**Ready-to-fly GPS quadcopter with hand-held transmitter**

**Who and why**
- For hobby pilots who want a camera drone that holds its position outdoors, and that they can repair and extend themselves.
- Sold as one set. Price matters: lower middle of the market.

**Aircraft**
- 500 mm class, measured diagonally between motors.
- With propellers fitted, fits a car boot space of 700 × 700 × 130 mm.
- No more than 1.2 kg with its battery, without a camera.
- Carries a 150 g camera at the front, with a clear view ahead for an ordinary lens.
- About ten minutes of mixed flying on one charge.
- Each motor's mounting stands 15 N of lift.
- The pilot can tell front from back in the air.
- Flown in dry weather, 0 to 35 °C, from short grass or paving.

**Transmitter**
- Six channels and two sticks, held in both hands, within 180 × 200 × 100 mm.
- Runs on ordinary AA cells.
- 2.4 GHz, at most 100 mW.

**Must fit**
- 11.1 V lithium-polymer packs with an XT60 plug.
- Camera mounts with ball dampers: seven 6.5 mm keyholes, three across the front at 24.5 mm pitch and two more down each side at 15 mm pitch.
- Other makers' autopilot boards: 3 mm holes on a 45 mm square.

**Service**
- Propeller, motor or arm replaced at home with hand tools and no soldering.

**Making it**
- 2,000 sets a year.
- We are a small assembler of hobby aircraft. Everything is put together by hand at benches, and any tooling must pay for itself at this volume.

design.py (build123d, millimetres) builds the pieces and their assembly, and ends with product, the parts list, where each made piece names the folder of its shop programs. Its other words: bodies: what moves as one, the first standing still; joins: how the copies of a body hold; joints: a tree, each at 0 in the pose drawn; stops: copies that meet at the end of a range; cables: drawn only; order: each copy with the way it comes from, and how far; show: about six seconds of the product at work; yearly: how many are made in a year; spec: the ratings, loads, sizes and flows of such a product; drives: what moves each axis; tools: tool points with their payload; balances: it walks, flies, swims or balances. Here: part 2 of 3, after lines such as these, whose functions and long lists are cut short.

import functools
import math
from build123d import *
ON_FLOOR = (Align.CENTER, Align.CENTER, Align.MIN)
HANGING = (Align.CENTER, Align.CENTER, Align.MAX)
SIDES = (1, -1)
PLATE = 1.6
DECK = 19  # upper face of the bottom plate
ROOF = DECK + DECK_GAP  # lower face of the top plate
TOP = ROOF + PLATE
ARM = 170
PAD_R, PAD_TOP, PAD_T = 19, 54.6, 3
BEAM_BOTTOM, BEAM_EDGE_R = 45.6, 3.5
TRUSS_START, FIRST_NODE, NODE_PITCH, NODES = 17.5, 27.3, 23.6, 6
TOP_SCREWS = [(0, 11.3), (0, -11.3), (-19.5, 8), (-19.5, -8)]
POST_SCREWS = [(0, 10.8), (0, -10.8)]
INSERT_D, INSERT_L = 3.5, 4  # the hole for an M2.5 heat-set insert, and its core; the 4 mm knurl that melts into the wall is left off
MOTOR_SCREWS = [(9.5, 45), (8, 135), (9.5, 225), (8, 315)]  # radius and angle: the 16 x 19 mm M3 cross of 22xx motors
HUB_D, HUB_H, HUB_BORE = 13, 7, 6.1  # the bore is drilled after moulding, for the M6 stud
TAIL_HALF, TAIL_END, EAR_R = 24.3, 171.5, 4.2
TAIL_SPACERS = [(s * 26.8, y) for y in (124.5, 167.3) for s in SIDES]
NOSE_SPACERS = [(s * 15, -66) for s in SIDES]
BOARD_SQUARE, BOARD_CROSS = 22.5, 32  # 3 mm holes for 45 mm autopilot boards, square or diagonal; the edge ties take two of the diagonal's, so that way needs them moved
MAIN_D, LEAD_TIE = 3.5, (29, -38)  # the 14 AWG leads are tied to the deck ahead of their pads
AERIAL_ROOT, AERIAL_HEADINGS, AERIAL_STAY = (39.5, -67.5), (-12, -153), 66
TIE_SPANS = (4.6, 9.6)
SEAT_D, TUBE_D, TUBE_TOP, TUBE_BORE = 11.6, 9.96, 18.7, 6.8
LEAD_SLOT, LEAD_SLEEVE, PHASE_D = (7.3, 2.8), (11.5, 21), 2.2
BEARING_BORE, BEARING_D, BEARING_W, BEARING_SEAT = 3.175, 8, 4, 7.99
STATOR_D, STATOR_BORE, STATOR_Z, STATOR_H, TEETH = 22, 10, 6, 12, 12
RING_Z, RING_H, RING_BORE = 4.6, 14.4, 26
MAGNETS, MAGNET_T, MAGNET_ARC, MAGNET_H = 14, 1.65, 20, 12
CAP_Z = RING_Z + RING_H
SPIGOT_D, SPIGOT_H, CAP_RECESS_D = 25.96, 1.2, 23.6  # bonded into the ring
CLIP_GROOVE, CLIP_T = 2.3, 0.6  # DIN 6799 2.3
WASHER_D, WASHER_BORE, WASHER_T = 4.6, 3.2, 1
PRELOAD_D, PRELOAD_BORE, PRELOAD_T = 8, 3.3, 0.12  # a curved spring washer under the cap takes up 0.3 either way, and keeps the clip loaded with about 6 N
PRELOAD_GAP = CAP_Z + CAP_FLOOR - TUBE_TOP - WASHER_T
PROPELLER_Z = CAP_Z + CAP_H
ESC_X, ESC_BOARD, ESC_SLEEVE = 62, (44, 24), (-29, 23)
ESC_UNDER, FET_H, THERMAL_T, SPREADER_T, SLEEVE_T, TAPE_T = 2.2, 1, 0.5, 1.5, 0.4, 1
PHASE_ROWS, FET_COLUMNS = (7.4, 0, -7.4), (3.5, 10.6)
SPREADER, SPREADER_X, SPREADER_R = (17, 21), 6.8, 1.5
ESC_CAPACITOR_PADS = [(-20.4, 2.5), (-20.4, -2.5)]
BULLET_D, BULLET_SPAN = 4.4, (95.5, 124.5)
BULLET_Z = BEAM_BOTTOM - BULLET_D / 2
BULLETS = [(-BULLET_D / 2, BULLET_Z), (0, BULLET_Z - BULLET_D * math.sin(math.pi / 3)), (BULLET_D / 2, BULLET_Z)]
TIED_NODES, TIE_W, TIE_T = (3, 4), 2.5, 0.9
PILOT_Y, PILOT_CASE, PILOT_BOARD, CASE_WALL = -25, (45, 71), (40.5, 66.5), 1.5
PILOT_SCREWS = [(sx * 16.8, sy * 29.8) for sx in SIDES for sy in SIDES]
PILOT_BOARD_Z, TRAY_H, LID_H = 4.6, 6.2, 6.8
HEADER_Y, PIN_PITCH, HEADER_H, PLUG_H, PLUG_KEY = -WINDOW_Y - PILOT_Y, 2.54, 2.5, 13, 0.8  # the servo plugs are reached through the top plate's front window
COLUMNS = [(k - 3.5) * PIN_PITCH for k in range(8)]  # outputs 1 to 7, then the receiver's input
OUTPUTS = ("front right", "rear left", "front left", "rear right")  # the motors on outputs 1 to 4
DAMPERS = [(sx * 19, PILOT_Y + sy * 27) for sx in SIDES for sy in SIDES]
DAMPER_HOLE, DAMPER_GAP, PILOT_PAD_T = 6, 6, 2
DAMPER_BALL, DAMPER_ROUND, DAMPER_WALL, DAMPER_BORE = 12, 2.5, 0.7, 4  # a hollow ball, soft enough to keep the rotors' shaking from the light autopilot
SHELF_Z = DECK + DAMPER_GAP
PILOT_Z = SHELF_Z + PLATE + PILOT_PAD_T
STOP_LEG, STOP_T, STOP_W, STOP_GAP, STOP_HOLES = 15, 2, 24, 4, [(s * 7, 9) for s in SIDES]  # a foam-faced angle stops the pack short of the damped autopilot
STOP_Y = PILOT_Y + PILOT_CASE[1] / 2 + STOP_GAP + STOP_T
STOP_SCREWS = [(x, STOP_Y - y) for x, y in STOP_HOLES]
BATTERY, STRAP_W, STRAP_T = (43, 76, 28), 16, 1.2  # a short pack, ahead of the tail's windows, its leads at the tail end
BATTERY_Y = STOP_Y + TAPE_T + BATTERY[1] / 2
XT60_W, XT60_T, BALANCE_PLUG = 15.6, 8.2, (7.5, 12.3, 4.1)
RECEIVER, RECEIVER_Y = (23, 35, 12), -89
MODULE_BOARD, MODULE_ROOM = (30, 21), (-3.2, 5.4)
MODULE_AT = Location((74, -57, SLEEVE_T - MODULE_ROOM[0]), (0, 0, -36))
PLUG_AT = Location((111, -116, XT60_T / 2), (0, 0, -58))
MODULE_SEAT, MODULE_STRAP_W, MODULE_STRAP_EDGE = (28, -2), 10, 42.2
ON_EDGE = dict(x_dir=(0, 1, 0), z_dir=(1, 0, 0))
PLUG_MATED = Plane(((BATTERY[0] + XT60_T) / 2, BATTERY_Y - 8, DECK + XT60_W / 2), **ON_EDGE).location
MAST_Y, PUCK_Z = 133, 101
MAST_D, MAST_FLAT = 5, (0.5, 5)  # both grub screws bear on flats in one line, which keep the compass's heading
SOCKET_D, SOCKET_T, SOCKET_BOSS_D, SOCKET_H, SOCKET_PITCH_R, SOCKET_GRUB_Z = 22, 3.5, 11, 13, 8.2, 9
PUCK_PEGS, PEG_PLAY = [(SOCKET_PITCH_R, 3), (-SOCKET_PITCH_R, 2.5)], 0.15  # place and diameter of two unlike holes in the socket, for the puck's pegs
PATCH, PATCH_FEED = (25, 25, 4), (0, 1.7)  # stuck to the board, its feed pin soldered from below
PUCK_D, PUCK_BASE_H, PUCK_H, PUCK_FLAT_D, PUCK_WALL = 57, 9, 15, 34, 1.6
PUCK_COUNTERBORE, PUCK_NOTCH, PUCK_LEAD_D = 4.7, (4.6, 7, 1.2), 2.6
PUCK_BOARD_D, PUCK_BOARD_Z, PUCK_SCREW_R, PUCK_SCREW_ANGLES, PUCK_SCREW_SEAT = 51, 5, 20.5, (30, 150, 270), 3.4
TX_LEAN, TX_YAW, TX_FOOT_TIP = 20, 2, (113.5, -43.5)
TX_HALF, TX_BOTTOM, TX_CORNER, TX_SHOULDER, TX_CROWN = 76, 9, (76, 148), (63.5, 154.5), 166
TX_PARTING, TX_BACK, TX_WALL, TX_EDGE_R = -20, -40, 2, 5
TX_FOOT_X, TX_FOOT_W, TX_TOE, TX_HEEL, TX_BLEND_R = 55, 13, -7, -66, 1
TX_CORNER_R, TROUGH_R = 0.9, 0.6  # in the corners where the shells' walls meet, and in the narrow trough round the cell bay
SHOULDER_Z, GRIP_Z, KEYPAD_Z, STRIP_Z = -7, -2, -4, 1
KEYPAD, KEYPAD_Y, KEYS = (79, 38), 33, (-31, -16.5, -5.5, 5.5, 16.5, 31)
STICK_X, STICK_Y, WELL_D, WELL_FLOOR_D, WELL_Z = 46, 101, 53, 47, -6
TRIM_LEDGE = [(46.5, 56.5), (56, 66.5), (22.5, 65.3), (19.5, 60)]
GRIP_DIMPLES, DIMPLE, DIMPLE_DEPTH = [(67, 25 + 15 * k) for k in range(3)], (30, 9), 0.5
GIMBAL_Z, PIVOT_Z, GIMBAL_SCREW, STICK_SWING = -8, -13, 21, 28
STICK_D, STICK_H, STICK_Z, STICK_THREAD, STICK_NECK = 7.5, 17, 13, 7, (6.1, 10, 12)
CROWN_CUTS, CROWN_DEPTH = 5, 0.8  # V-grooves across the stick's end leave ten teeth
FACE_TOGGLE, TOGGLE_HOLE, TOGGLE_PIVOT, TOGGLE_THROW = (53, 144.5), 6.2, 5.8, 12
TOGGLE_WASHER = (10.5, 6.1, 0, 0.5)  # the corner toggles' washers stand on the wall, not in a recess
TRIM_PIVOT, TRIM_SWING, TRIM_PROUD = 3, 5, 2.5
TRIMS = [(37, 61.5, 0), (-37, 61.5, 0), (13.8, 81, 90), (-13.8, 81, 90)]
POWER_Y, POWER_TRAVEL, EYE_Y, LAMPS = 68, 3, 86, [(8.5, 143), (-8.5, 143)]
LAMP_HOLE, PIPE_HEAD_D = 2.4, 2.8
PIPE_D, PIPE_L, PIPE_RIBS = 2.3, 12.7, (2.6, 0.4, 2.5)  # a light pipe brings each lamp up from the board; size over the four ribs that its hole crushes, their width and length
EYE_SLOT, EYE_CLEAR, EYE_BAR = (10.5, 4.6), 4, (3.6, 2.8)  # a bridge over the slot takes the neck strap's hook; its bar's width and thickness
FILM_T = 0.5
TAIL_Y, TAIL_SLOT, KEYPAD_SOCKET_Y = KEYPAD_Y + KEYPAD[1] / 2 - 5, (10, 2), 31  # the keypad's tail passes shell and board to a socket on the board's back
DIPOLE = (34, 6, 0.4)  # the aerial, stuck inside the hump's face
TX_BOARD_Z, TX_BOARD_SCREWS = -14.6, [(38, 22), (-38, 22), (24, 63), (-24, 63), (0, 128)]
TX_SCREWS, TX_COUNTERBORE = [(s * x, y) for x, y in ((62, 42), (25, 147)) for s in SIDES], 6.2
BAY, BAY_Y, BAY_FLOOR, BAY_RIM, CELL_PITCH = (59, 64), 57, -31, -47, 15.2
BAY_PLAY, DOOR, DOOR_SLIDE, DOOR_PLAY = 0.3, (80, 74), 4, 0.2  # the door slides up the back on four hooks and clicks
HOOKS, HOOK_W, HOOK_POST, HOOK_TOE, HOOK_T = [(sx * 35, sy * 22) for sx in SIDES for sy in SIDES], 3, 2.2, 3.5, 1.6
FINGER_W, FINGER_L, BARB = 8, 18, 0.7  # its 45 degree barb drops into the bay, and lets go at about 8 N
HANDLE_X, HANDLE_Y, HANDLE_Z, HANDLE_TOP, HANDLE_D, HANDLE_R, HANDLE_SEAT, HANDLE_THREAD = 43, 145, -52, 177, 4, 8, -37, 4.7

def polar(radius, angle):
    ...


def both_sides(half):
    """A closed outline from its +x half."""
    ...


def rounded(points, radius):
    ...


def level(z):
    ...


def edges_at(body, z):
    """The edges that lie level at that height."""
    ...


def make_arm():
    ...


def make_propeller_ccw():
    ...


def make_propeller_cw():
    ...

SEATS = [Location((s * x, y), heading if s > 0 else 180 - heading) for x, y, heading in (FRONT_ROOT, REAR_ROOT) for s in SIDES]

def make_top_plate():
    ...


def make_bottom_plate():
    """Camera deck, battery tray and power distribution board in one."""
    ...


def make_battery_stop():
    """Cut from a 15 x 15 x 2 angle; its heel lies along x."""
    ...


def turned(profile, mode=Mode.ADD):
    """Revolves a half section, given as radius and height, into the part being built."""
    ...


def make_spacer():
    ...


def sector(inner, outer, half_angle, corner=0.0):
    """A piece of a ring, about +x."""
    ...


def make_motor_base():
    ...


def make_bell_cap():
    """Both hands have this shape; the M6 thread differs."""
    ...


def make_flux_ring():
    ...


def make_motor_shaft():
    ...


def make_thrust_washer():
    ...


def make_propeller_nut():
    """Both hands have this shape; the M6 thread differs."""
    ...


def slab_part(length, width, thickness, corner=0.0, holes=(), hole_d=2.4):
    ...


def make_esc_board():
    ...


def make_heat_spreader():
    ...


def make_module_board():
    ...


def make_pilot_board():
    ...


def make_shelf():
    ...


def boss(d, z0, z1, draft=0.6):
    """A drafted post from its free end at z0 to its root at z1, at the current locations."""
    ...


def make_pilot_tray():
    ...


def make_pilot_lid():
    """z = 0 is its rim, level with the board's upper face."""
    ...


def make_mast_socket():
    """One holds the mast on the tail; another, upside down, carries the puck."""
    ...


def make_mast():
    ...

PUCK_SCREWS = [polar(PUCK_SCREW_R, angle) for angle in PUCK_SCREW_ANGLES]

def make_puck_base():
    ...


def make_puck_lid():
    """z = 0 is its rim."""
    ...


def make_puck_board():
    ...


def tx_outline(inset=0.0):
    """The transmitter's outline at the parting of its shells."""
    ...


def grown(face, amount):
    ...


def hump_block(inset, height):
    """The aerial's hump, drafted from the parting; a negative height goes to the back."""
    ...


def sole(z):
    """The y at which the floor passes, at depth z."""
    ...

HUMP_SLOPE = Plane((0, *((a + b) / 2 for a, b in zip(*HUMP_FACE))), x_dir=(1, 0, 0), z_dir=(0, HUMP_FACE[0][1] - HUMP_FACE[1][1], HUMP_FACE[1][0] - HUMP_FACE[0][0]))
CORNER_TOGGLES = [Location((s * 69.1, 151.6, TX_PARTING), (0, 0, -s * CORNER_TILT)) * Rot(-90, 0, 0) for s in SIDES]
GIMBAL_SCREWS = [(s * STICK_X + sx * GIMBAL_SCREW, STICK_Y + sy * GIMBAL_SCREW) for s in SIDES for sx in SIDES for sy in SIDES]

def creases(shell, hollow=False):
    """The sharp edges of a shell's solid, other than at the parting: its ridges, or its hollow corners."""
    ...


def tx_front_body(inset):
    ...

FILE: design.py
def toe_flanks():
    with BuildPart() as flanks:
        with BuildSketch(level(TX_PARTING)):
            Rectangle(TX_FOOT_W, 40)
        extrude(amount=-TX_PARTING, taper=1)
    return flanks.part


def eye_core():
    """The steel that rises through the slot and forms the bridge's underside."""
    with BuildPart() as core:
        with BuildSketch(Plane((0, EYE_Y, STRIP_Z))):
            SlotOverall(*EYE_SLOT)
        extrude(amount=EYE_CLEAR, taper=5)
        fillet(core.edges().group_by(Axis.Z)[-1], 0.2)
    return core.part


def eye_bridge():
    (length, _), (width, thickness) = EYE_SLOT, EYE_BAR
    half, height = length / 2 + thickness, EYE_CLEAR + thickness
    with BuildPart() as bridge:
        with BuildSketch(Plane((0, EYE_Y, STRIP_Z))):
            Rectangle(2 * half, width)
        extrude(amount=height, taper=2)
        fillet(bridge.edges().filter_by(Axis.Y).group_by(Axis.Z)[-1], 4.5)
        fillet([e for e in bridge.edges() if e.center().Z > STRIP_Z + 0.1 and abs(e.center().Y - EYE_Y) > 1], 0.8)
        add(eye_core(), mode=Mode.SUBTRACT)
    return bridge.part


def grip_dimples():
    """Three shallow scallops on each grip, which run on over its edge and down the side."""
    with BuildPart() as under:
        extrude(level(TX_PARTING) * tx_outline(DIMPLE_DEPTH), amount=GRIP_Z - DIMPLE_DEPTH - TX_PARTING, taper=1)
        fillet(under.edges().group_by(Axis.Z)[-1], 2.6)
    with BuildPart() as dimples:
        with BuildSketch(level(0)):
            with Locations(*[Location((s * x, y), s * 12) for s in SIDES for x, y in GRIP_DIMPLES]):
                SlotOverall(*DIMPLE)
        extrude(amount=TX_PARTING + 4, taper=1.5)
        add(under.part, mode=Mode.SUBTRACT)
    return dimples.part


def make_tx_front():
    with BuildPart() as toe:
        with BuildSketch(Plane.YZ):
            Polygon((0, TX_TOE), (TX_BOTTOM + 2, TX_TOE + 2), (TX_BOTTOM + 2, TX_PARTING), (sole(TX_PARTING), TX_PARTING), align=None)
        extrude(amount=TX_FOOT_W, both=True)
        add(toe_flanks(), mode=Mode.INTERSECT)
    with BuildPart() as shell:
        add(tx_front_body(0))
        with BuildSketch():
            add(rounded(both_sides([(18.5, 57), (18.5, 157)]), 3))
        extrude(amount=STRIP_Z, taper=20)
        with BuildSketch():
            Polygon(*both_sides(TRIM_LEDGE), align=None)
        extrude(amount=STRIP_Z, taper=20)
        with BuildSketch(Plane.YZ):
            with BuildLine():
                roll = TangentArc((57.5, STRIP_Z), (53.8, GRIP_Z), tangent=(-1, 0))
                Polyline(roll @ 1, (57.5, GRIP_Z), roll @ 0)
            make_face()
        extrude(amount=17.8, both=True)  # the strip rolls down to the keypad
        for s in SIDES:
            with Locations((s * TX_FOOT_X, 0)):
                add(toe.part)
        add(tx_front_body(TX_WALL), mode=Mode.SUBTRACT)
        with BuildSketch(level(TX_PARTING)):
            with Locations(*[(s * TX_FOOT_X, sole(TX_PARTING) + 1.6) for s in SIDES]):
                RectangleRounded(TX_FOOT_W - 2 * TX_WALL, 8, 1, align=(Align.CENTER, Align.MIN))
        extrude(amount=TX_TOE - TX_PARTING - 1, taper=1, mode=Mode.SUBTRACT)
        add(grip_dimples(), mode=Mode.SUBTRACT)
        for spots, d, end, pilot in ((TX_SCREWS, 6, TX_PARTING, 2.4), (TX_BOARD_SCREWS, 4.8, TX_BOARD_Z + PLATE, 1.8), (GIMBAL_SCREWS, 4.8, GIMBAL_Z, 1.8)):
            for x, y in spots:
                root = max(hit[0].Z for hit in tx_front_body(TX_WALL).find_intersection_points(Axis((x, y, 0), (0, 0, 1))))
                with Locations((x, y)):
                    add(boss(d, end, root + 1))
                    add(boss(pilot, end, root, -0.6), mode=Mode.SUBTRACT)
        with BuildSketch(level(3)):
            with Locations((STICK_X, STICK_Y), (-STICK_X, STICK_Y)):
                Circle(WELL_FLOOR_D / 2)
            with Locations(FACE_TOGGLE, (-FACE_TOGGLE[0], FACE_TOGGLE[1])):
                Circle(TOGGLE_HOLE / 2)
            with Locations(*[Location((x, y), way) for x, y, way in TRIMS]):
                SlotOverall(12.6, 4.4)
            with Locations(*LAMPS):
                Circle(LAMP_HOLE / 2)
            with Locations((0, EYE_Y)):
                SlotOverall(*EYE_SLOT)
            with Locations((0, POWER_Y + POWER_TRAVEL / 2)):
                RectangleRounded(7.4, 7.4 + POWER_TRAVEL, 1)
            with Locations((0, TAIL_Y)):
                SlotOverall(*TAIL_SLOT)
        extrude(amount=-13, mode=Mode.SUBTRACT)
        add(eye_bridge())
        with Locations(*CORNER_TOGGLES):
            Cylinder(TOGGLE_HOLE / 2, 3 * TX_WALL, mode=Mode.SUBTRACT)
    return shell.part


@functools.cache
def tx_rear_body(inset):
    floor = Plane((0, 0, TX_TOE), x_dir=(1, 0, 0), z_dir=(0, -math.cos(math.radians(TX_LEAN)), -math.sin(math.radians(TX_LEAN))))
    belly = Plane((0, TX_BOTTOM, TX_PARTING), z_dir=floor.z_dir)
    down, inside = dict(dir=(0, 0, -1)), inset == TX_WALL
    with BuildPart() as heels:
        with BuildSketch(level(TX_PARTING)):
            with Locations((TX_FOOT_X, 18), (-TX_FOOT_X, 18)):
                RectangleRounded(TX_FOOT_W - 2 * inset, 30 - 2 * inset, 1.7 if inside else 3 - inset)
        extrude(amount=TX_HEEL - TX_PARTING + inset, taper=0.8)
        split(bisect_by=floor.offset(-inset), keep=Keep.BOTTOM)
        if inside:
            fillet(creases(heels), TX_CORNER_R)
    with BuildPart() as hump:
        add(hump_block(inset, TX_BACK + 1.5 + inset - TX_PARTING))
        if inside:
            fillet(hump.edges().group_by(Axis.Z)[0], TX_CORNER_R)
    with BuildPart() as body:
        extrude(level(TX_PARTING) * tx_outline(inset), amount=TX_PARTING - TX_BACK - inset, taper=1, **down)
        fillet(body.edges().group_by(Axis.Z)[0], TX_EDGE_R - inset)
        split(bisect_by=belly.offset(-inset), keep=Keep.BOTTOM)
        if inside:
            fillet(creases(body), TX_CORNER_R)
        add([hump.part, heels.part])
        with BuildSketch(Plane((0, BAY_Y, TX_BACK + TX_WALL + 1))):
            RectangleRounded(*(side + 2 - 2 * inset for side in DOOR), 7 - inset)
        extrude(amount=BAY_RIM - TX_BACK - TX_WALL - 1 + inset, taper=3)
        with BuildSketch(Plane((0, BAY_Y, BAY_RIM))):
            RectangleRounded(*(side + 2 * (inset + BAY_PLAY) for side in BAY), 1.5 + inset)
        extrude(amount=BAY_FLOOR - BAY_RIM + inset, taper=1, mode=Mode.SUBTRACT)
        if inside:
            fillet(edges_at(body, BAY_RIM + inset), TROUGH_R)
            fillet(edges_at(body, BAY_FLOOR + inset), TX_CORNER_R + TX_WALL)
        elif not inset:
            fillet(creases(body, hollow=True).filter_by(lambda edge: edge.center().Y < STICK_Y), TX_CORNER_R)
    return body.part


def make_tx_rear():
    with BuildPart() as shell:
        add(tx_rear_body(0))
        add(tx_rear_body(TX_WALL), mode=Mode.SUBTRACT)
        with Locations(*TX_SCREWS):
            add(boss(9.6, TX_PARTING, TX_BACK + 1))
            add(boss(TX_COUNTERBORE, TX_PARTING - TX_WALL, TX_BACK), mode=Mode.SUBTRACT)
            with Locations((0, 0, TX_PARTING)):
                Cylinder(1.6, TX_WALL, align=HANGING, mode=Mode.SUBTRACT)
        with Locations((HANDLE_X, HANDLE_Y), (-HANDLE_X, HANDLE_Y)):
            add(boss(7.6, HANDLE_SEAT + TX_WALL, TX_BACK + 1))
            with Locations((0, 0, HANDLE_SEAT)):
                Cylinder(HANDLE_D / 2 + 0.1, 4, align=HANGING, mode=Mode.SUBTRACT)
                Cylinder(1.35, TX_WALL, align=ON_FLOOR, mode=Mode.SUBTRACT)
        with Locations(*[(x, BAY_Y + y + DOOR_PLAY, BAY_RIM) for x, y in HOOKS]):
            Box(HOOK_W + 3 * DOOR_PLAY, HOOK_POST + DOOR_SLIDE + 3 * DOOR_PLAY, TX_WALL, align=(Align.CENTER, Align.MAX, Align.MIN), mode=Mode.SUBTRACT)
        with Locations((0, BAY_Y, BAY_FLOOR)):
            Cylinder(4, TX_WALL, align=ON_FLOOR, mode=Mode.SUBTRACT)  # way for the holder's leads and their plug
        with Locations(*CORNER_TOGGLES):
            Cylinder(TOGGLE_HOLE / 2, 3 * TX_WALL, mode=Mode.SUBTRACT)
    return shell.part


def hook_cores():
    """The steel that rises through the door and forms the hooks' undersides."""
    with BuildPart() as cores:
        with BuildSketch(level(TX_WALL + DOOR_PLAY)):
            with Locations(*HOOKS):
                Rectangle(HOOK_W + 0.4, HOOK_TOE + 0.2, align=(Align.CENTER, Align.MIN))
        extrude(amount=-2 * TX_WALL - DOOR_PLAY, taper=-3)
    return cores.part


def make_cell_door():
    """z = 0 is the face that lies on the bay's rim"""
    under, top = TX_WALL + DOOR_PLAY, TX_WALL + DOOR_PLAY + HOOK_T
    barb_y = BARB + DOOR_PLAY / 2 - BAY[1] / 2 - BAY_PLAY
    with BuildPart() as hook:
        with BuildSketch(Plane.YZ):
            Polygon((-HOOK_POST, 0), (0, 0), (0, under), (HOOK_TOE, under), (HOOK_TOE, top), (0.1 - HOOK_POST, top), align=None)
        extrude(amount=HOOK_W / 2, both=True)
    with BuildPart() as door:
        with BuildSketch():
            RectangleRounded(*DOOR, 6)
        extrude(amount=-TX_WALL, taper=10)
        with Locations(*HOOKS):
            add(hook.part)
        add(hook_cores(), mode=Mode.SUBTRACT)
        with Locations(*[(s * (FINGER_W + 1.5) / 2, barb_y + FINGER_L) for s in SIDES]):
            Box(1.5, 2 * FINGER_L, TX_WALL, align=(Align.CENTER, Align.MAX, Align.MAX), mode=Mode.SUBTRACT)
        with BuildSketch(Plane.YZ):
            Polygon((barb_y - BARB, 0), (barb_y + BARB + 0.4, 0), (barb_y + 0.4, BARB), (barb_y, BARB), align=None)
        extrude(amount=FINGER_W / 2, both=True)
        with Locations((0, 20, -TX_WALL)):
            with GridLocations(1, 3.5, 1, 4):
                Box(22, 1.6, 0.5, align=ON_FLOOR, mode=Mode.SUBTRACT)
    return door.part


def make_power_slider():
    """z = 0 is the underside of its thumb plate."""
    with BuildPart() as slider:
        with BuildSketch():
            add(rounded(both_sides([(10, -9.5), (10, 5.5), (6, 9.5)]), 2.5))
        extrude(amount=1.5, taper=15)
        with BuildSketch():
            RectangleRounded(6.6, 6.6, 1)
        extrude(amount=-6, taper=0.5)
        with BuildSketch(level(-6)):
            Rectangle(3.3, 3.3)
            with PolarLocations(1.85, 4):
                Circle(0.5, mode=Mode.SUBTRACT)  # ribs that the switch's 3 mm stem crushes
        extrude(amount=5, mode=Mode.SUBTRACT)
    return slider.part


def make_stick_end():
    r, (neck_d, neck_from, neck_to) = STICK_D / 2, STICK_NECK
    with BuildPart() as end:
        turned([(1.5, 0), (r - 0.4, 0), (r, 0.4), (r, neck_from), (neck_d / 2, neck_from), (neck_d / 2, neck_to), (r, neck_to), (r, STICK_H - 0.6), (r - 0.6, STICK_H), (0, STICK_H),
                (0, STICK_THREAD + 2), (1.25, STICK_THREAD + 2), (1.25, STICK_THREAD), (1.5, STICK_THREAD)])
        for k in range(CROWN_CUTS):
            with BuildSketch(Plane.YZ.rotated((0, 0, k * 180 / CROWN_CUTS))):
                Polygon((0, STICK_H - CROWN_DEPTH), (CROWN_DEPTH, STICK_H), (-CROWN_DEPTH, STICK_H), align=None)
            extrude(amount=STICK_D, both=True, mode=Mode.SUBTRACT)
    return end.part


HANDLE_PATH = [(s * HANDLE_X, y, z) for s in SIDES for y, z in ((HANDLE_Y, HANDLE_SEAT), (HANDLE_Y, HANDLE_Z), (HANDLE_TOP, HANDLE_Z))[::s]]


def make_handle():
    with BuildPart() as handle:
        with BuildLine() as path:
            FilletPolyline(*HANDLE_PATH, radius=HANDLE_R)
        with BuildSketch(Plane(HANDLE_PATH[0])):
            Circle(HANDLE_D / 2)
        sweep(path=path.line)
        with Locations(HANDLE_PATH[0], HANDLE_PATH[-1]):
            Cylinder(1.25, HANDLE_THREAD, align=HANGING, mode=Mode.SUBTRACT)
            Cylinder(1.025, HANDLE_THREAD + 1, align=HANGING, mode=Mode.SUBTRACT)
    return handle.part


# Face plates: corners, corner radius, holes
MONITOR_PLATE = both_sides([(10, 93), (17, 100), (17, 155)]), 3, [(x, y, 3) for x, y in LAMPS]
SHOULDER_PLATE = [(37.5, 137.3), (71.5, 137.3), (68, 149), (55, 154.6), (30, 158.5)], 2, [(*FACE_TOGGLE, 6.4)]
AERIAL_PLATE = both_sides([(17, -5.5), (20, -1), (16.5, 4.2), (0, 5.5)]), 1.5, []


def film(corners, radius, holes):
    with BuildPart() as plate:
        with BuildSketch():
            add(rounded(corners, radius))
            for x, y, d in holes:
                with Locations((x, y)):
                    Circle(d / 2, mode=Mode.SUBTRACT)
        extrude(amount=FILM_T)
    return plate.part


def make_monitor_plate():
    return film(*MONITOR_PLATE)


def make_shoulder_plate():
    """The +x one; the other is the same blank turned over."""
    return film(*SHOULDER_PLATE)


def make_aerial_plate():
    return film(*AERIAL_PLATE)


def make_tx_board():
    with BuildPart() as board:
        with BuildSketch():
            add(rounded(both_sides([(45, 15), (45, 68), (18.5, 68), (18.5, 148)]), 2))
            with Locations(*TX_BOARD_SCREWS):
                Circle(1.2, mode=Mode.SUBTRACT)
            with Locations((0, TAIL_Y)):
                SlotOverall(*TAIL_SLOT, mode=Mode.SUBTRACT)
        extrude(amount=PLATE)
    return board.part


# Bought parts


def hex_socket(across_flats, top, depth):
    extrude(level(top) * rounded([polar(across_flats / math.sqrt(3), 60 * k) for k in range(6)], 0), amount=-depth, mode=Mode.SUBTRACT)


def cap_screw(d, length):
    """ISO 4762"""
    head, key = {2.5: (4.5, 2), 3: (5.5, 2.5)}[d]
    with BuildPart() as screw:
        turned([(0, -length), (0.38 * d, -length), (d / 2, 0.12 * d - length), (d / 2, 0), (head / 2, 0), (head / 2, 0.9 * d), (head / 2 - 0.08 * d, d), (0, d)])
        hex_socket(key, d, 0.55 * d)
    return screw.part


def button_screw(length):
    """ISO 7380, M3"""
    with BuildPart() as screw:
        turned([(0, -length), (1.15, -length), (1.5, 0.36 - length), (1.5, 0), (2.85, 0), (2.85, 0.25), (2.6, 0.66), (2, 1.25), (1.2, 1.65), (0, 1.65)])
        hex_socket(2, 1.65, 1)
    return screw.part


def tapping_screw(d, length):
    head = 1.9 * d
    with BuildPart() as screw:
        turned([(0, -length), (0.1 * d, -length), (d / 2, 0.8 * d - length), (d / 2, 0), (head / 2, 0), (head / 2, 0.48 * d), (head / 3, 0.83 * d), (0, 0.83 * d)])
        with Locations((0, 0, 0.83 * d)):
            for way in (0, 90):
                Box(d, 0.22 * d, 0.44 * d, rotation=(0, 0, way), align=HANGING, mode=Mode.SUBTRACT)
    return screw.part


def grub_screw(d, length):
    """ISO 4026"""
    with BuildPart() as screw:
        turned([(0, -length), (0.38 * d, -length), (d / 2, 0.12 * d - length), (d / 2, 0), (0, 0)])
        hex_socket(d / 2, 0, 1.2)
    return screw.part


def hex_nut():
    """ISO 4032, M3"""
    with BuildPart() as nut:
        with BuildSketch():
            RegularPolygon(2.75, 6, major_radius=False)
            Circle(1.5, mode=Mode.SUBTRACT)
        extrude(amount=2.4)
    return nut.part


def tube(outside, bore, z0, z1):
    with BuildPart() as piece:
        turned([(bore / 2, z0), (outside / 2, z0), (outside / 2, z1), (bore / 2, z1)])
    return piece.part


def bearing_ring(face_d, play):
    """The outer ring with its shields, or the inner ring with the balls' track."""
    track = [(2.35, 0, 0), (2.35, 1.1, -1), (3.2, 1.1, -1), (3.2, BEARING_W - 1.1, 1), (2.35, BEARING_W - 1.1, 1), (2.35, BEARING_W, 0)]
    with BuildPart() as ring:
        turned([(face_d / 2, BEARING_W), (face_d / 2, 0)] + [(r + play, z + side * play) for r, z, side in track])
    return ring.part


def e_clip():
    """DIN 6799 2.3"""
    with BuildPart() as clip:
        with BuildSketch():
            Circle(3)
            Circle(CLIP_GROOVE / 2, mode=Mode.SUBTRACT)
            Rectangle(4, 1.9, align=(Align.MIN, Align.CENTER), mode=Mode.SUBTRACT)
        extrude(amount=CLIP_T)
    return clip.part


def preload_washer():
    """Its crest lies on the thrust washer, and its two tips press on the cap."""
    tip = PRELOAD_GAP + 0.2 - PRELOAD_T
    with BuildPart() as washer:
        with BuildSketch(Plane.XZ):
            with BuildLine():
                faces = [ThreePointArc((-PRELOAD_D / 2, z + tip), (0, z), (PRELOAD_D / 2, z + tip)) for z in (0, PRELOAD_T)]
                for end in (0, 1):
                    Line(faces[0] @ end, faces[1] @ end)
            make_face()
        extrude(amount=PRELOAD_D, both=True)
        add(tube(PRELOAD_D - 0.02, PRELOAD_BORE, -1, 2), mode=Mode.INTERSECT)
    return washer.part


def stator_stack():
    with BuildPart() as stack:
        with BuildSketch():
            Circle(6.2)
            with PolarLocations(0, TEETH):
                Rectangle(STATOR_D / 2 - 0.4, 1.5, align=(Align.MIN, Align.CENTER))
                add(sector(STATOR_D / 2 - 0.7, STATOR_D / 2, 11.5))
            Circle(STATOR_BORE / 2, mode=Mode.SUBTRACT)
        extrude(amount=STATOR_H)
    return stack.part


def stator_winding():
    """Twelve coils, joined under the stack by their crossover wires."""
    with BuildPart() as coil:
        with BuildSketch(Plane.YZ.offset(6.7)):
            with Locations((0, STATOR_H / 2)):
                RectangleRounded(3.2, STATOR_H + 3, 1.4)
                Rectangle(1.5, STATOR_H, mode=Mode.SUBTRACT)
        extrude(amount=3.3)
    with BuildPart() as winding:
        with PolarLocations(0, TEETH):
            add(coil.part)
        turned([(6.2, -1.2), (7.2, -1.2), (7.2, -0.4), (6.2, -0.4)])
    return winding.part


def arc_magnet():
    with BuildPart() as magnet:
        extrude(sector(RING_BORE / 2 - 0.03 - MAGNET_T, RING_BORE / 2 - 0.03, MAGNET_ARC / 2), amount=MAGNET_H)
    return magnet.part


def sleeve(x0, x1, width, z0, z1):
    """Shrink sleeve along x, round a room of that width and height."""
    with BuildPart() as wrap:
        with BuildSketch(Plane.YZ.offset(x0)):
            with Locations((0, (z0 + z1) / 2)):
                RectangleRounded(width + 2 * SLEEVE_T, z1 - z0 + 2 * SLEEVE_T, 1.5 + SLEEVE_T)
                RectangleRounded(width, z1 - z0, 1.5, mode=Mode.SUBTRACT)
        extrude(amount=x1 - x0)
    return wrap.part


def lead_sleeve():
    """Holds the motor's three leads side by side where they leave its base."""
    width, height = LEAD_SLOT[0] - 0.1, LEAD_SLOT[1]
    with BuildPart() as wrap:
        with BuildSketch(Plane.YZ.offset(-LEAD_SLEEVE[1])):
            with Locations((0, height / 2)):
                SlotOverall(width, height)
                SlotOverall(width - 0.6, height - 0.6, mode=Mode.SUBTRACT)
        extrude(amount=LEAD_SLEEVE[1] - LEAD_SLEEVE[0])
    return wrap.part


def bulk_capacitor():
    """Lies across the controller's end, its legs bent over onto the board."""
    with BuildPart() as can:
        with Locations((-ESC_BOARD[0] / 2 - 3.6, 0, 1.2)):
            Cylinder(3.15, 11, rotation=(90, 0, 0))
        with Locations(*[(x - 2, y, PLATE) for x, y in ESC_CAPACITOR_PADS]):
            Box(4.4, 0.6, 0.6, align=ON_FLOOR)
    return can.part


def bullet_pair():
    with BuildPart() as pair:
        length, r = BULLET_SPAN[1] - BULLET_SPAN[0], BULLET_D / 2
        turned([(0, 0), (r - 0.7, 0), (r, 1.2), (r, length - 1.2), (r - 0.7, length), (0, length)])
    return pair.part


def cable_tie(loop, head):
    """A closed tie round loop, in the y-z plane, with its ratchet head standing on the point head."""
    inside = rounded(loop, 0)
    with BuildPart() as tie:
        extrude(Plane.YZ * (grown(inside, TIE_T) - inside), amount=TIE_W / 2, both=True)
        with Locations((0, head[0], head[1] + 0.1)):
            Box(TIE_W + 1.6, 4, 3, align=ON_FLOOR)
    return tie.part


BULLET_TIE_LOOP = [(BULLET_D / 2 * math.tan(math.pi / 6), BULLETS[1][1] - BULLET_D / 2), (BULLET_D, BULLET_Z - BULLET_D / 2 * math.tan(math.pi / 12))]
ROOT_TIE_LOOP = [(5.8, BEAM_BOTTOM - 4.8), (7.6, BEAM_BOTTOM - 3)]


def arm_tie(under):
    """Round a node of the truss and the leads under it."""
    return cable_tie(both_sides(under + [(BULLET_D, BEAM_BOTTOM), (2.7, TOP - 4), (2.7, TOP)]), (1.6, TOP))


def plate_tie(span):
    """Through a hole of the top plate and round its edge, with room for a lead under the plate."""
    return cable_tie([(0, ROOF - 3.2), (span, ROOF - 3.2), (span, TOP), (0, TOP)], (span - 1, ROOF - 6.4))


def lead_tie():
    """Through two holes of the deck and round both main leads."""
    return cable_tie(both_sides([(MAIN_D, DECK - PLATE), (MAIN_D, DECK + MAIN_D)]), (0, DECK + MAIN_D))


def damper():
    waist, flange = DAMPER_HOLE / 2, DAMPER_HOLE / 2 + 1.3
    half = [(0, PLATE + 1.2), (flange, PLATE + 1.2), (flange, PLATE), (waist, PLATE)]
    with BuildPart() as ball:
        turned([(r, DAMPER_GAP + z) for r, z in half] + [(r, -z) for r, z in reversed(half)])
        for inset, mode in ((0, Mode.ADD), (DAMPER_WALL, Mode.SUBTRACT)):
            with BuildSketch(Plane.XZ):
                with Locations((0, DAMPER_GAP / 2)):
                    RectangleRounded(DAMPER_BALL - 2 * inset, DAMPER_GAP - 2 * inset, DAMPER_ROUND - inset)
                split(bisect_by=Plane.YZ)
            revolve(axis=Axis.Z, mode=mode)
        Hole(DAMPER_BORE / 2)
    return ball.part


def pin_header():
    """Three rows of eight pins at 2.54 mm."""
    with BuildPart() as header:
        Box(len(COLUMNS) * PIN_PITCH, 3 * PIN_PITCH, HEADER_H, align=ON_FLOOR)
        with GridLocations(PIN_PITCH, PIN_PITCH, len(COLUMNS), 3):
            Box(0.64, 0.64, HEADER_H + 6, align=ON_FLOOR)
    return header.part


def servo_plug():
    with BuildPart() as plug:
        Box(2.4, 3 * PIN_PITCH, PLUG_H, align=ON_FLOOR)
        chamfer(plug.edges().filter_by(Axis.Z).group_by(Axis.X)[-1], PLUG_KEY)
        with GridLocations(1, PIN_PITCH, 1, 3):
            Box(0.6, 0.6, 7, align=ON_FLOOR, mode=Mode.SUBTRACT)
    return plug.part


def soft_block(length, width, height, edge):
    with BuildPart() as block:
        Box(length, width, height, align=ON_FLOOR)
        fillet(block.edges(), edge)
    return block.part


def strap(loop, width):
    """A closed hook-and-loop strap round loop, in the x-z plane."""
    inside = rounded(loop, 0)
    with BuildPart() as band:
        extrude(Plane.XZ * (grown(inside, STRAP_T) - inside), amount=width / 2, both=True)
    return band.part


def battery_strap():
    """Round the deck, the pack, its XT60 and its balance plug."""
    side, under, top = BATTERY[0] / 2, DECK - PLATE, DECK + TAPE_T + BATTERY[2]
    return strap([(-side, under), (side + XT60_T, under), (side + XT60_T, DECK + XT60_W), (side + BALANCE_PLUG[2], DECK + XT60_W + BALANCE_PLUG[1]), (side, top), (-side, top)], STRAP_W)


def module_strap():
    """Through a slot of the deck, over the module and round the deck's edge."""
    x, under, top = MODULE_SEAT[0], DECK - PLATE, DECK + MODULE_BOARD[1] + 2 * SLEEVE_T
    return strap([(x, under), (MODULE_STRAP_EDGE, under), (MODULE_STRAP_EDGE, DECK), (x + MODULE_ROOM[1] - MODULE_ROOM[0] + 2 * SLEEVE_T, top), (x, top)], MODULE_STRAP_W)


def xt60(x0, x1, inset=0.0):
    """A length of the keyed section of an XT60, along x."""
    with BuildPart() as body:
        with BuildSketch(Plane.YZ.offset(x0)) as section:
            Rectangle(XT60_W - 2 * inset, XT60_T - 2 * inset)
            chamfer(section.vertices().group_by(Axis.X)[0], 2.4 - 0.6 * inset)
        extrude(amount=x1 - x0)
    return body.part


def xt60_plug():
    with BuildPart() as plug:
        add(xt60(-8, 8))
        add(xt60(0.5, 8, 0.9), mode=Mode.SUBTRACT)
        with Locations(*[(-3.5, 0, s * XT60_T / 2) for s in SIDES]):
            Box(7, 8, 0.8, mode=Mode.SUBTRACT)
    return plug.part


def xt60_socket():
    """In the plug's axes, as mated; the pins are left off"""
    with BuildPart() as socket:
        add([xt60(0.7, 8, 0.95), xt60(8, 17)])
    return socket.part


def puck_pad():
    with BuildPart() as pad:
        Cylinder(SOCKET_D / 2, TAPE_T, align=HANGING)
        with Locations(*[(0, y) for y, _ in PUCK_PEGS]):
            Cylinder(1.75, TAPE_T, align=HANGING, mode=Mode.SUBTRACT)
    return pad.part


PUCK_LEAD_Z = (PUCK_BOARD_Z + PLATE + PUCK_BASE_H + PUCK_NOTCH[2]) / 2

def puck_grommet():
    """Moulded on the puck's lead: a flange inside the wall, a neck in the notch and a boot outside."""
    r, height = PUCK_D / 2, 2 * (PUCK_LEAD_Z - PUCK_BOARD_Z - PLATE)
    with BuildPart() as grommet:
        with Locations(Plane((0, r, PUCK_LEAD_Z), x_dir=(1, 0, 0), z_dir=(0, 1, 0))):
            Cone(2.9, 2.4, 4, align=ON_FLOOR)
            Box(4, height, 2.7, align=HANGING)
            with Locations((0, 0, -2.7)):
                Box(6.6, height, 1.2, align=HANGING)
            Cylinder(PUCK_LEAD_D / 2, 10, mode=Mode.SUBTRACT)
    return grommet.part


def aerial_stay():
    """A sleeved nylon tube along x that holds an aerial out; the wings of its arrowhead spring out under the plate."""
    with BuildPart() as stay:
        Cylinder(1.5, PLATE, align=HANGING)
        with BuildSketch(Plane.XZ):
            add(rounded(both_sides([(0.45, 0), (0.45, -PLATE - 4), (0.65, -PLATE - 4), (1.35, -PLATE), (1.85, -PLATE), (0.9, -PLATE - 5.5)]), 0))
        extrude(amount=0.6, both=True)
        Box(5, 4.6, 4, align=ON_FLOOR)
        with Locations(Location((0, 0, 2), (0, 90, 0))):
            Cylinder(1.7, AERIAL_STAY, align=ON_FLOOR)
            Cylinder(0.6, 2 * AERIAL_STAY, mode=Mode.SUBTRACT)
    return stay.part


def accessory_plug():
    with BuildPart() as plug:
        Box(13, 5.6, 3.6, align=ON_FLOOR)
        with Locations((4, 0, 1.8)):
            with GridLocations(1, 2.5, 1, 2):
                Box(6, 1.4, 1.4, mode=Mode.SUBTRACT)
    return plug.part


def toggle_switch():
    """z = 0 is the panel's inner face."""
    with BuildPart() as switch:
        Box(8, 13, 10, align=HANGING)
        turned([(0, 0), (3, 0), (3, 7), (1.75, 7), (1.75, 4), (0, 4)])
        with Locations((0, 0, -10)):
            with GridLocations(1, 4.7, 1, 3):
                Box(2, 0.8, 4, align=HANGING)
    return switch.part


def toggle_lever():
    """z = 0 is its pivot."""
    with BuildPart() as lever:
        Sphere(1.72)
        turned([(0, 0), (1.1, 0), (1.5, 11.4), (1.3, 12.2), (0.7, 12.7), (0, 12.8)])
    return lever.part


def panel_nut():
    with BuildPart() as nut:
        with BuildSketch():
            RegularPolygon(4, 6, major_radius=False)
            Circle(3, mode=Mode.SUBTRACT)
        extrude(amount=1.6)
    return nut.part


def gimbal_housing():
    """z = 0 is the pivot; its potentiometers and springs lie inside."""
    face = GIMBAL_Z - PIVOT_Z
    with BuildPart() as housing:
        with BuildSketch(level(face)):
            RectangleRounded(2 * GIMBAL_SCREW + 7, 2 * GIMBAL_SCREW + 7, 3.5)
            with GridLocations(2 * GIMBAL_SCREW, 2 * GIMBAL_SCREW, 2, 2):
                Circle(1.2, mode=Mode.SUBTRACT)
        extrude(amount=-2)
        with Locations((0, 0, face)):
            Box(42, 31, face + 14, align=HANGING)
            Box(36.4, 24, face + 12.5, align=HANGING, mode=Mode.SUBTRACT)
        Cylinder(2.03, 42, rotation=(0, 90, 0), mode=Mode.SUBTRACT)
    return housing.part


def gimbal_drum():
    with BuildPart() as drum:
        with BuildSketch():
            add(rounded(both_sides([(21, 0), (21, 2), (18, 2), (18, 8), (14, 11.5)]), 0))
        revolve(axis=Axis.X)
        with Locations((0, 0, -5)):
            Box(22, 9, 20, align=ON_FLOOR, mode=Mode.SUBTRACT)
        Cylinder(1.53, 30, rotation=(90, 0, 0), mode=Mode.SUBTRACT)
    return drum.part


def gimbal_stem():
    with BuildPart() as stem:
        Cylinder(4, 8.8, rotation=(90, 0, 0))
        Cylinder(1.5, 20, rotation=(90, 0, 0))
        Cylinder(2.6, STICK_Z, align=ON_FLOOR)
        Cylinder(1.5, STICK_Z + STICK_THREAD - 1, align=ON_FLOOR)
    return stem.part


def trim_switch():
    """z = 0 is the board's face."""
    with BuildPart() as switch:
        Box(13, 6, 7, align=ON_FLOOR)
        with Locations((0, 0, 1)):
            Box(6, 3.66, 6, align=ON_FLOOR, mode=Mode.SUBTRACT)
    return switch.part


def trim_lever():
    """z = 0 is its pivot."""
    face = STRIP_Z - TX_BOARD_Z - PLATE - TRIM_PIVOT
    with BuildPart() as lever:
        with Locations((0, 0, -1)):
            Box(4, 3.6, face, align=ON_FLOOR)
        with Locations((0, 0, face + TRIM_PROUD)):
            Box(5.4, 3.6, TRIM_PROUD + 1.8, align=HANGING)
        with BuildSketch(level(face - 0.5)):
            SlotOverall(10, 3.6)
        extrude(amount=-4)
        with Locations((0, 0, face + TRIM_PROUD)):
            with GridLocations(1.5, 1, 3, 1):
                Box(0.6, 3.6, 0.4, align=HANGING, mode=Mode.SUBTRACT)  # ribs for the thumb
    return lever.part


def slide_switch():
    with BuildPart() as body:
        with Locations((0, POWER_TRAVEL / 2)):
            Box(7, 14, 6, align=ON_FLOOR)
            with Locations((0, 0, 1.5)):
                Box(5.1, 6 + POWER_TRAVEL, 3.1, align=ON_FLOOR, mode=Mode.SUBTRACT)
                Box(3.1, 6 + POWER_TRAVEL, 5, align=ON_FLOOR, mode=Mode.SUBTRACT)
    return body.part


def slide_switch_stem():
    with BuildPart() as stem:
        with Locations((0, 0, 1.55)):
            Box(5, 6, 3, align=ON_FLOOR)
            Box(3, 3, STRIP_Z + 0.2 - 1 - TX_BOARD_Z - PLATE - 1.55, align=ON_FLOOR)
    return stem.part


def keypad():
    with BuildPart() as pad:
        with BuildSketch():
            RectangleRounded(*KEYPAD, 1.5)
        extrude(amount=0.8)
        with Locations(*[(x, -1, 0.8) for x in KEYS]):
            Cone(4.6, 3.8, 0.6, align=ON_FLOOR)
    return pad.part


def light_pipe():
    """z = 0 is the underside of its head, which lies flush in the monitor plate."""
    over, width, length = PIPE_RIBS
    with BuildPart() as pipe:
        Cylinder(PIPE_HEAD_D / 2, FILM_T, align=ON_FLOOR)
        Cylinder(PIPE_D / 2, PIPE_L, align=HANGING)
        for plane in (Plane.XZ, Plane.YZ):
            with BuildSketch(plane):
                add(rounded(both_sides([(over / 2, 0), (over / 2, -length), (PIPE_D / 2 - 0.1, -length - 1)]), 0))
            extrude(amount=width / 2, both=True)
    return pipe.part


def aa_cell():
    with BuildPart() as cell:
        turned([(0, 0), (6.75, 0), (7.15, 0.5), (7.15, 48.6), (6.75, 49.1), (2.55, 49.1), (2.55, 50.3), (0, 50.3)])
    return cell.part


def cell_holder():
    """z = 0 is its back; each trough has its contact and spring at the ends."""
    with BuildPart() as holder:
        Box(BAY[0] - 1, BAY[1] - 2, 11, align=HANGING)
        fillet(holder.edges().group_by(Axis.Z)[-1], TX_CORNER_R)
        with Locations((0, 0, -8.2)):
            with GridLocations(1, CELL_PITCH, 1, 4):
                Cylinder(7.3, 50.3, rotation=(0, 90, 0), mode=Mode.SUBTRACT)
                Box(50.3, 14.58, 8, align=HANGING, mode=Mode.SUBTRACT)
    return holder.part


# Places. The corners are numbered front left, front right, rear left, rear right.
CORNERS = ("front left", "front right", "rear left", "rear right")
SPIN = (-1, 1, 1, -1)  # 1: anticlockwise from above
BLADE_ANGLES = (-107, -81, -70, -89)
MOTORS = [seat * Pos(ARM, 0, PAD_TOP) for seat in SEATS]
ROTORS = [Location(motor.position, (0, 0, angle)) for motor, angle in zip(MOTORS, BLADE_ANGLES)]
CCW, CW = ([rotor for rotor, spin in zip(ROTORS, SPIN) if spin == way] for way in SIDES)
BEARING_ZS = (0, TUBE_TOP - BEARING_W)
ESC_IN_ARM = Location((ESC_X, 0, BEAM_BOTTOM - TAPE_T - SLEEVE_T - ESC_UNDER), (180, 0, 0))
ESCS = [seat * ESC_IN_ARM for seat in SEATS]
PILOT_AT = Pos(0, PILOT_Y, PILOT_Z)
PILOT_FACE = PILOT_AT * Pos(0, 0, TRAY_H)
PLUGS = [PILOT_FACE * Pos(x, HEADER_Y, HEADER_H) for x in [COLUMNS[OUTPUTS.index(corner)] for corner in CORNERS] + COLUMNS[-1:]]  # four motors and the receiver
MAST_FOOT, MAST_HEAD = Location((0, MAST_Y, TOP), (0, 0, 90)), Location((0, MAST_Y, PUCK_Z - TAPE_T), (180, 0, -90))
PUCK_AT = Pos(0, MAST_Y, PUCK_Z)
AERIALS = [Location((s * AERIAL_ROOT[0], AERIAL_ROOT[1], DECK), (0, 0, heading)) for s, heading in zip(SIDES, AERIAL_HEADINGS)]
EDGE_TIES = [Location((s * (BOARD_CROSS + 0.3), 0), (0, 0, -s * 90)) for s in SIDES]
WAIST_TIES = [Location((s * 24.5, -11), (0, 0, -s * 90)) for s in SIDES]  # through the top plate's crescents, clear of the 45 mm square's holes
TAIL_TIES = [Location((s * (TAIL_HALF - TIE_SPANS[0]), y), (0, 0, -s * 90)) for s, y in ((1, 92), (-1, 92), (-1, 134))]
ACCESSORY_AT = Location((17, -115, DECK), (0, 0, 35))
FLIP = Rot(180, 0, 0)
TX_AT = Location(TX_FOOT_TIP, TX_YAW - 90) * Rot(90 - TX_LEAN, 0, 0) * Pos(0, 0, -TX_TOE)
TX_BOARD_FACE = TX_AT * Pos(0, 0, TX_BOARD_Z + PLATE)
PIVOTS = [TX_AT * Pos(s * STICK_X, STICK_Y, PIVOT_Z) for s in (-1, 1)]
STICKS = [pivot * Rot(angle, 0, 0) for pivot, angle in zip(PIVOTS, (STICK_SWING, 0))]
FACE_TOGGLES = [TX_AT * Location((s * FACE_TOGGLE[0], FACE_TOGGLE[1], SHOULDER_Z), (0, 0, 90 - 90 * s)) for s in SIDES]
TOGGLES = [place * Pos(0, 0, -TX_WALL) for place in FACE_TOGGLES] + [TX_AT * place * Pos(0, 0, -TX_WALL - 0.12) for place in CORNER_TOGGLES]
TOGGLE_SEATS = [place * Pos(0, 0, FILM_T) for place in FACE_TOGGLES] + [TX_AT * place for place in CORNER_TOGGLES]
TRIM_SEATS = [TX_BOARD_FACE * Location((x, y), heading) for x, y, heading in TRIMS]
DIPOLE_AT = TX_AT * HUMP_SLOPE.offset(-TX_WALL).location * FLIP
BALANCE_AT = Plane((BATTERY[0] / 2, BATTERY_Y, DECK + XT60_W + BALANCE_PLUG[1] / 2), **ON_EDGE).location

if __name__ == "__main__":
    arm, insert, arm_screw, motor_screw = make_arm(), tube(INSERT_D, 2.5, -INSERT_L, 0), cap_screw(2.5, 6), cap_screw(3, 6)
    spacer, spacer_screw, nose_screw, tie = make_spacer(), button_screw(8), cap_screw(3, 8), arm_tie(BULLET_TIE_LOOP)
    base, stack, winding, cap, ring = make_motor_base(), stator_stack(), stator_winding(), make_bell_cap(), make_flux_ring()
    outer_ring, inner_ring, motor_sleeve = bearing_ring(BEARING_D, 0.02), bearing_ring(BEARING_BORE, 0), lead_sleeve()
    magnet, shaft, washer, preload, clip = arc_magnet(), make_motor_shaft(), make_thrust_washer(), preload_washer(), e_clip()
    nut, ccw, cw = make_propeller_nut(), make_propeller_ccw(), make_propeller_cw()
    esc_board, high_fet, low_fet = make_esc_board(), slab_part(3.3, 3.3, FET_H), slab_part(6, 5, FET_H)
    capacitor, thermal_pad, spreader = bulk_capacitor(), slab_part(*SPREADER, THERMAL_T), make_heat_spreader()
    esc_sleeve, esc_tape, bullet = sleeve(*ESC_SLEEVE, ESC_BOARD[1], -ESC_UNDER, PLATE + FET_H + THERMAL_T + SPREADER_T), slab_part(40, 14, TAPE_T), bullet_pair()
    ball, plug, case_screw, small_screw, puck_screw = damper(), servo_plug(), tapping_screw(2.2, 13), tapping_screw(2.2, 6.5), tapping_screw(2.2, 8)
    socket, mast_grub, mast_screw, stop_nut = make_mast_socket(), grub_screw(3, 3), cap_screw(3, 5), hex_nut()
    stay, root_tie, short_tie, long_tie = aerial_stay(), arm_tie(ROOT_TIE_LOOP), plate_tie(TIE_SPANS[0]), plate_tie(TIE_SPANS[1])
    housing, drum, stem, stick_end, toggle, toggle_washer, toggle_nut = gimbal_housing(), gimbal_drum(), gimbal_stem(), make_stick_end(), toggle_switch(), tube(*TOGGLE_WASHER), panel_nut()
    shoulder_plate, trim, rocker, lever, cell, shell_screw = make_shoulder_plate(), trim_switch(), trim_lever(), toggle_lever(), aa_cell(), tapping_screw(2.9, 9.5)
    assembly = Compound(children=[
        Pos(0, 0, DECK - PLATE) * make_bottom_plate(),  # Bottom plate-1
        Pos(0, 0, ROOF) * make_top_plate(),  # Top plate-1
        *[seat * arm for seat in SEATS[:2]],  # Red arm
        *[seat * arm for seat in SEATS[2:]],  # White arm
        *[seat * place * insert for seat in SEATS for place in [Pos(x, y, ROOF) for x, y in TOP_SCREWS] + [Pos(x, y, DECK) * FLIP for x, y in POST_SCREWS]],  # Insert
        *[seat * Pos(x, y, TOP) * arm_screw for seat in SEATS for x, y in TOP_SCREWS],  # Top screw
        *[seat * Pos(x, y, DECK - PLATE) * FLIP * arm_screw for seat in SEATS for x, y in POST_SCREWS],  # Post screw
        *[Pos(x, y, DECK) * spacer for x, y in TAIL_SPACERS + NOSE_SPACERS],  # Spacer
        *[Pos(x, y, DECK - PLATE) * FLIP * spacer_screw for x, y in TAIL_SPACERS + NOSE_SPACERS],  # Spacer screw
        *[Pos(x, y, TOP) * spacer_screw for x, y in TAIL_SPACERS],  # Tail screw
        *[Pos(x, y, TOP) * nose_screw for x, y in NOSE_SPACERS],  # Bright screw
        *[motor * base for motor in MOTORS],  # Motor base
        *[motor * Pos(*polar(*spot), -PAD_T) * FLIP * motor_screw for motor in MOTORS for spot in MOTOR_SCREWS],  # Motor screw
        *[motor * Pos(0, 0, STATOR_Z) * stack for motor in MOTORS],  # Stator
        *[motor * Pos(0, 0, STATOR_Z) * winding for motor in MOTORS],  # Winding
        *[motor * motor_sleeve for motor in MOTORS],  # Lead sleeve
        *[motor * Pos(0, 0, z) * outer_ring for motor in MOTORS for z in BEARING_ZS],  # Bearing outer ring
        *[rotor * Pos(0, 0, z) * inner_ring for rotor in ROTORS for z in BEARING_ZS],  # Bearing inner ring
        *[rotor * Pos(0, 0, CAP_Z) * cap for rotor in CCW],  # Bell cap RH
        *[rotor * Pos(0, 0, CAP_Z) * cap for rotor in CW],  # Bell cap LH
        *[rotor * Pos(0, 0, RING_Z) * ring for rotor in ROTORS],  # Flux ring
        *[rotor * Location((0, 0, CAP_Z - SPIGOT_H - MAGNET_H), (0, 0, k * 360 / MAGNETS)) * magnet for rotor in ROTORS for k in range(MAGNETS)],  # Magnet
        *[rotor * shaft for rotor in ROTORS],  # Motor shaft
        *[rotor * Pos(0, 0, z) * washer for rotor in ROTORS for z in (-WASHER_T, TUBE_TOP)],  # Thrust washer
        *[rotor * Pos(0, 0, TUBE_TOP + WASHER_T) * preload for rotor in ROTORS],  # Spring washer
        *[rotor * Pos(0, 0, -WASHER_T - CLIP_T) * clip for rotor in ROTORS],  # Shaft clip
        *[rotor * Pos(0, 0, PROPELLER_Z) * ccw for rotor in CCW],  # Propeller CCW
        *[rotor * Pos(0, 0, PROPELLER_Z) * cw for rotor in CW],  # Propeller CW
        *[rotor * Pos(0, 0, PROPELLER_Z + HUB_H) * nut for rotor in CCW],  # Propeller nut RH
        *[rotor * Pos(0, 0, PROPELLER_Z + HUB_H) * nut for rotor in CW],  # Propeller nut LH
        *[esc * esc_board for esc in ESCS],  # Speed controller board
        *[esc * Pos(FET_COLUMNS[0], y, PLATE) * high_fet for esc in ESCS for y in PHASE_ROWS],  # High side transistor
        *[esc * Pos(FET_COLUMNS[1], y, PLATE) * low_fet for esc in ESCS for y in PHASE_ROWS],  # Low side transistor
        *[esc * capacitor for esc in ESCS],  # Bulk capacitor
        *[esc * Pos(SPREADER_X, 0, PLATE + FET_H) * thermal_pad for esc in ESCS],  # Thermal pad
        *[esc * Pos(SPREADER_X, 0, PLATE + FET_H + THERMAL_T) * spreader for esc in ESCS],  # Heat spreader
        *[esc * esc_sleeve for esc in ESCS],  # Controller sleeve
        *[seat * Pos(ESC_X, 0, BEAM_BOTTOM - TAPE_T) * esc_tape for seat in SEATS],  # Controller tape
        *[seat * Location((BULLET_SPAN[0], y, z), (0, 90, 0)) * bullet for seat in SEATS for y, z in BULLETS],  # Bullet connector
        *[seat * Pos(FIRST_NODE + k * NODE_PITCH, 0) * tie for seat in SEATS[:2] for k in TIED_NODES],  # Red tie
        *[seat * Pos(FIRST_NODE + k * NODE_PITCH, 0) * tie for seat in SEATS[2:] for k in TIED_NODES],  # White tie
        *[seat * Pos(FIRST_NODE, 0) * root_tie for seat in SEATS[:2]],  # Red root tie
        *[seat * Pos(FIRST_NODE, 0) * root_tie for seat in SEATS[2:]],  # White root tie
        *[place * short_tie for place in EDGE_TIES + TAIL_TIES],  # Short tie
        *[place * long_tie for place in WAIST_TIES],  # Long tie
        *[Pos(x, y, DECK) * ball for x, y in DAMPERS],  # Damper
        Pos(0, PILOT_Y, SHELF_Z) * make_shelf(),  # Autopilot shelf-1
        Pos(0, PILOT_Y, SHELF_Z + PLATE) * slab_part(28, 46, PILOT_PAD_T, 2),  # Autopilot pad-1
        PILOT_AT * make_pilot_tray(),  # Autopilot tray-1
        PILOT_AT * Pos(0, 0, PILOT_BOARD_Z) * make_pilot_board(),  # Autopilot board-1
        PILOT_FACE * make_pilot_lid(),  # Autopilot lid-1
        *[PILOT_FACE * Pos(x, y, LID_H) * case_screw for x, y in PILOT_SCREWS],  # Case screw
        PILOT_FACE * Pos(0, HEADER_Y) * pin_header(),  # Pin header-1
        *[place * plug for place in PLUGS],  # Servo plug
        Pos(0, RECEIVER_Y, DECK) * slab_part(18, 28, TAPE_T),  # Receiver tape-1
        Pos(0, RECEIVER_Y, DECK + TAPE_T) * soft_block(*RECEIVER, 1.5),  # Receiver-1
        *[place * stay for place in AERIALS],  # Aerial stay
        ACCESSORY_AT * accessory_plug(),  # Accessory plug-1
        Location((0, STOP_Y, DECK), (0, 0, 180)) * make_battery_stop(),  # Battery stop-1
        *[Pos(x, y, DECK - PLATE) * FLIP * spacer_screw for x, y in STOP_SCREWS],  # Stop screw
        *[Pos(x, y, DECK + STOP_T) * stop_nut for x, y in STOP_SCREWS],  # Stop nut
        Location((0, STOP_Y, DECK + STOP_LEG / 2), (-90, 0, 0)) * slab_part(STOP_W, STOP_LEG, TAPE_T),  # Stop pad-1
        Pos(0, BATTERY_Y, DECK) * slab_part(38, 66, TAPE_T, 3),  # Battery pad-1
        Pos(0, BATTERY_Y, DECK + TAPE_T) * soft_block(*BATTERY, 2),  # Battery-1
        BALANCE_AT * slab_part(*BALANCE_PLUG),  # Balance plug-1
        Pos(0, BATTERY_Y) * battery_strap(),  # Battery strap-1
        MODULE_AT * make_module_board(),  # Power module board-1
        MODULE_AT * sleeve(-MODULE_BOARD[0] / 2 - 2, MODULE_BOARD[0] / 2 + 2, MODULE_BOARD[1], *MODULE_ROOM),  # Power module sleeve-1
        Pos(0, MODULE_SEAT[1]) * module_strap(),  # Module strap-1
        Pos(*LEAD_TIE) * lead_tie(),  # Lead tie-1
        PLUG_AT * xt60_plug(),  # Battery plug-1
        PLUG_MATED * xt60_socket(),  # Battery socket-1
        *[place * socket for place in (MAST_FOOT, MAST_HEAD)],  # Mast socket
        MAST_FOOT * Pos(0, 0, SOCKET_T) * make_mast(),  # Mast-1
        *[place * Location((MAST_D / 2 - MAST_FLAT[0] + 3, 0, SOCKET_GRUB_Z), (0, 90, 0)) * mast_grub for place in (MAST_FOOT, MAST_HEAD)],  # Mast grub screw
        *[Pos(0, MAST_Y, ROOF) * Pos(*polar(SOCKET_PITCH_R, 45 + 90 * k)) * FLIP * mast_screw for k in range(4)],  # Mast screw
        PUCK_AT * puck_pad(),  # Puck pad-1
        PUCK_AT * make_puck_base(),  # Puck base-1
        PUCK_AT * Pos(0, 0, PUCK_BOARD_Z) * make_puck_board(),  # Puck board-1
        PUCK_AT * Pos(0, 0, PUCK_BOARD_Z + PLATE) * slab_part(*PATCH, 2),  # Patch aerial-1
        PUCK_AT * puck_grommet(),  # Puck grommet-1
        PUCK_AT * Pos(0, 0, PUCK_BASE_H) * make_puck_lid(),  # Puck lid-1
        *[PUCK_AT * Pos(x, y, PUCK_SCREW_SEAT) * FLIP * puck_screw for x, y in PUCK_SCREWS],  # Puck screw
        TX_AT * make_tx_front(),  # Transmitter front-1
        TX_AT * make_tx_rear(),  # Transmitter back-1
        *[TX_AT * Pos(x, y, TX_PARTING - TX_WALL) * FLIP * shell_screw for x, y in TX_SCREWS],  # Shell screw
        TX_AT * make_handle(),  # Handle-1
        *[TX_AT * Pos(s * HANDLE_X, HANDLE_Y, HANDLE_SEAT + TX_WALL) * arm_screw for s in SIDES],  # Handle screw
        *[pivot * housing for pivot in PIVOTS],  # Gimbal housing
        *[stick * drum for stick in STICKS],  # Gimbal drum
        *[stick * stem for stick in STICKS],  # Gimbal stem
        *[stick * Pos(0, 0, STICK_Z) * stick_end for stick in STICKS],  # Stick end
        *[TX_AT * Pos(x, y, GIMBAL_Z - 2) * FLIP * small_screw for x, y in GIMBAL_SCREWS],  # Gimbal screw
        TX_AT * Pos(0, 0, TX_BOARD_Z) * make_tx_board(),  # Transmitter board-1
        *[TX_AT * Pos(x, y, TX_BOARD_Z) * FLIP * small_screw for x, y in TX_BOARD_SCREWS],  # Board screw
        *[place * trim for place in TRIM_SEATS],  # Trim switch
        *[place * Pos(0, 0, TRIM_PIVOT) * rocker for place in TRIM_SEATS],  # Trim lever
        TX_BOARD_FACE * Pos(0, POWER_Y) * slide_switch(),  # Power switch-1
        TX_BOARD_FACE * Pos(0, POWER_Y) * slide_switch_stem(),  # Power switch stem-1
        TX_AT * Pos(0, POWER_Y, STRIP_Z + 0.2) * make_power_slider(),  # Power slider-1
        *[place * toggle for place in TOGGLES],  # Toggle
        *[place * Location((0, 0, TOGGLE_PIVOT), (TOGGLE_THROW, 0, 0)) * lever for place in TOGGLES],  # Toggle lever
        *[place * toggle_washer for place in TOGGLE_SEATS],  # Toggle washer
        *[place * Pos(0, 0, TOGGLE_WASHER[3]) * toggle_nut for place in TOGGLE_SEATS],  # Toggle nut
        TX_AT * Pos(0, KEYPAD_Y, KEYPAD_Z) * keypad(),  # Keypad-1
        TX_AT * Pos(0, 0, STRIP_Z) * make_monitor_plate(),  # Monitor plate-1
        *[TX_AT * Pos(x, y, STRIP_Z) * light_pipe() for x, y in LAMPS],  # Light pipe
        TX_AT * Pos(0, 0, SHOULDER_Z) * shoulder_plate,  # Shoulder plate-1
        TX_AT * Location((0, 0, SHOULDER_Z + FILM_T), (0, 180, 0)) * shoulder_plate,  # Shoulder plate-2
        TX_AT * HUMP_SLOPE.location * make_aerial_plate(),  # Aerial plate-1
        DIPOLE_AT * slab_part(*DIPOLE),  # Transmitter aerial-1
        TX_AT * Pos(0, BAY_Y, BAY_FLOOR) * cell_holder(),  # Cell holder-1
        *[TX_AT * Location((0, BAY_Y + (k - 1.5) * CELL_PITCH, BAY_FLOOR - 8.2), (0, 90 * (-1) ** k, 0)) * Pos(0, 0, -25.15) * cell for k in range(4)],  # Cell
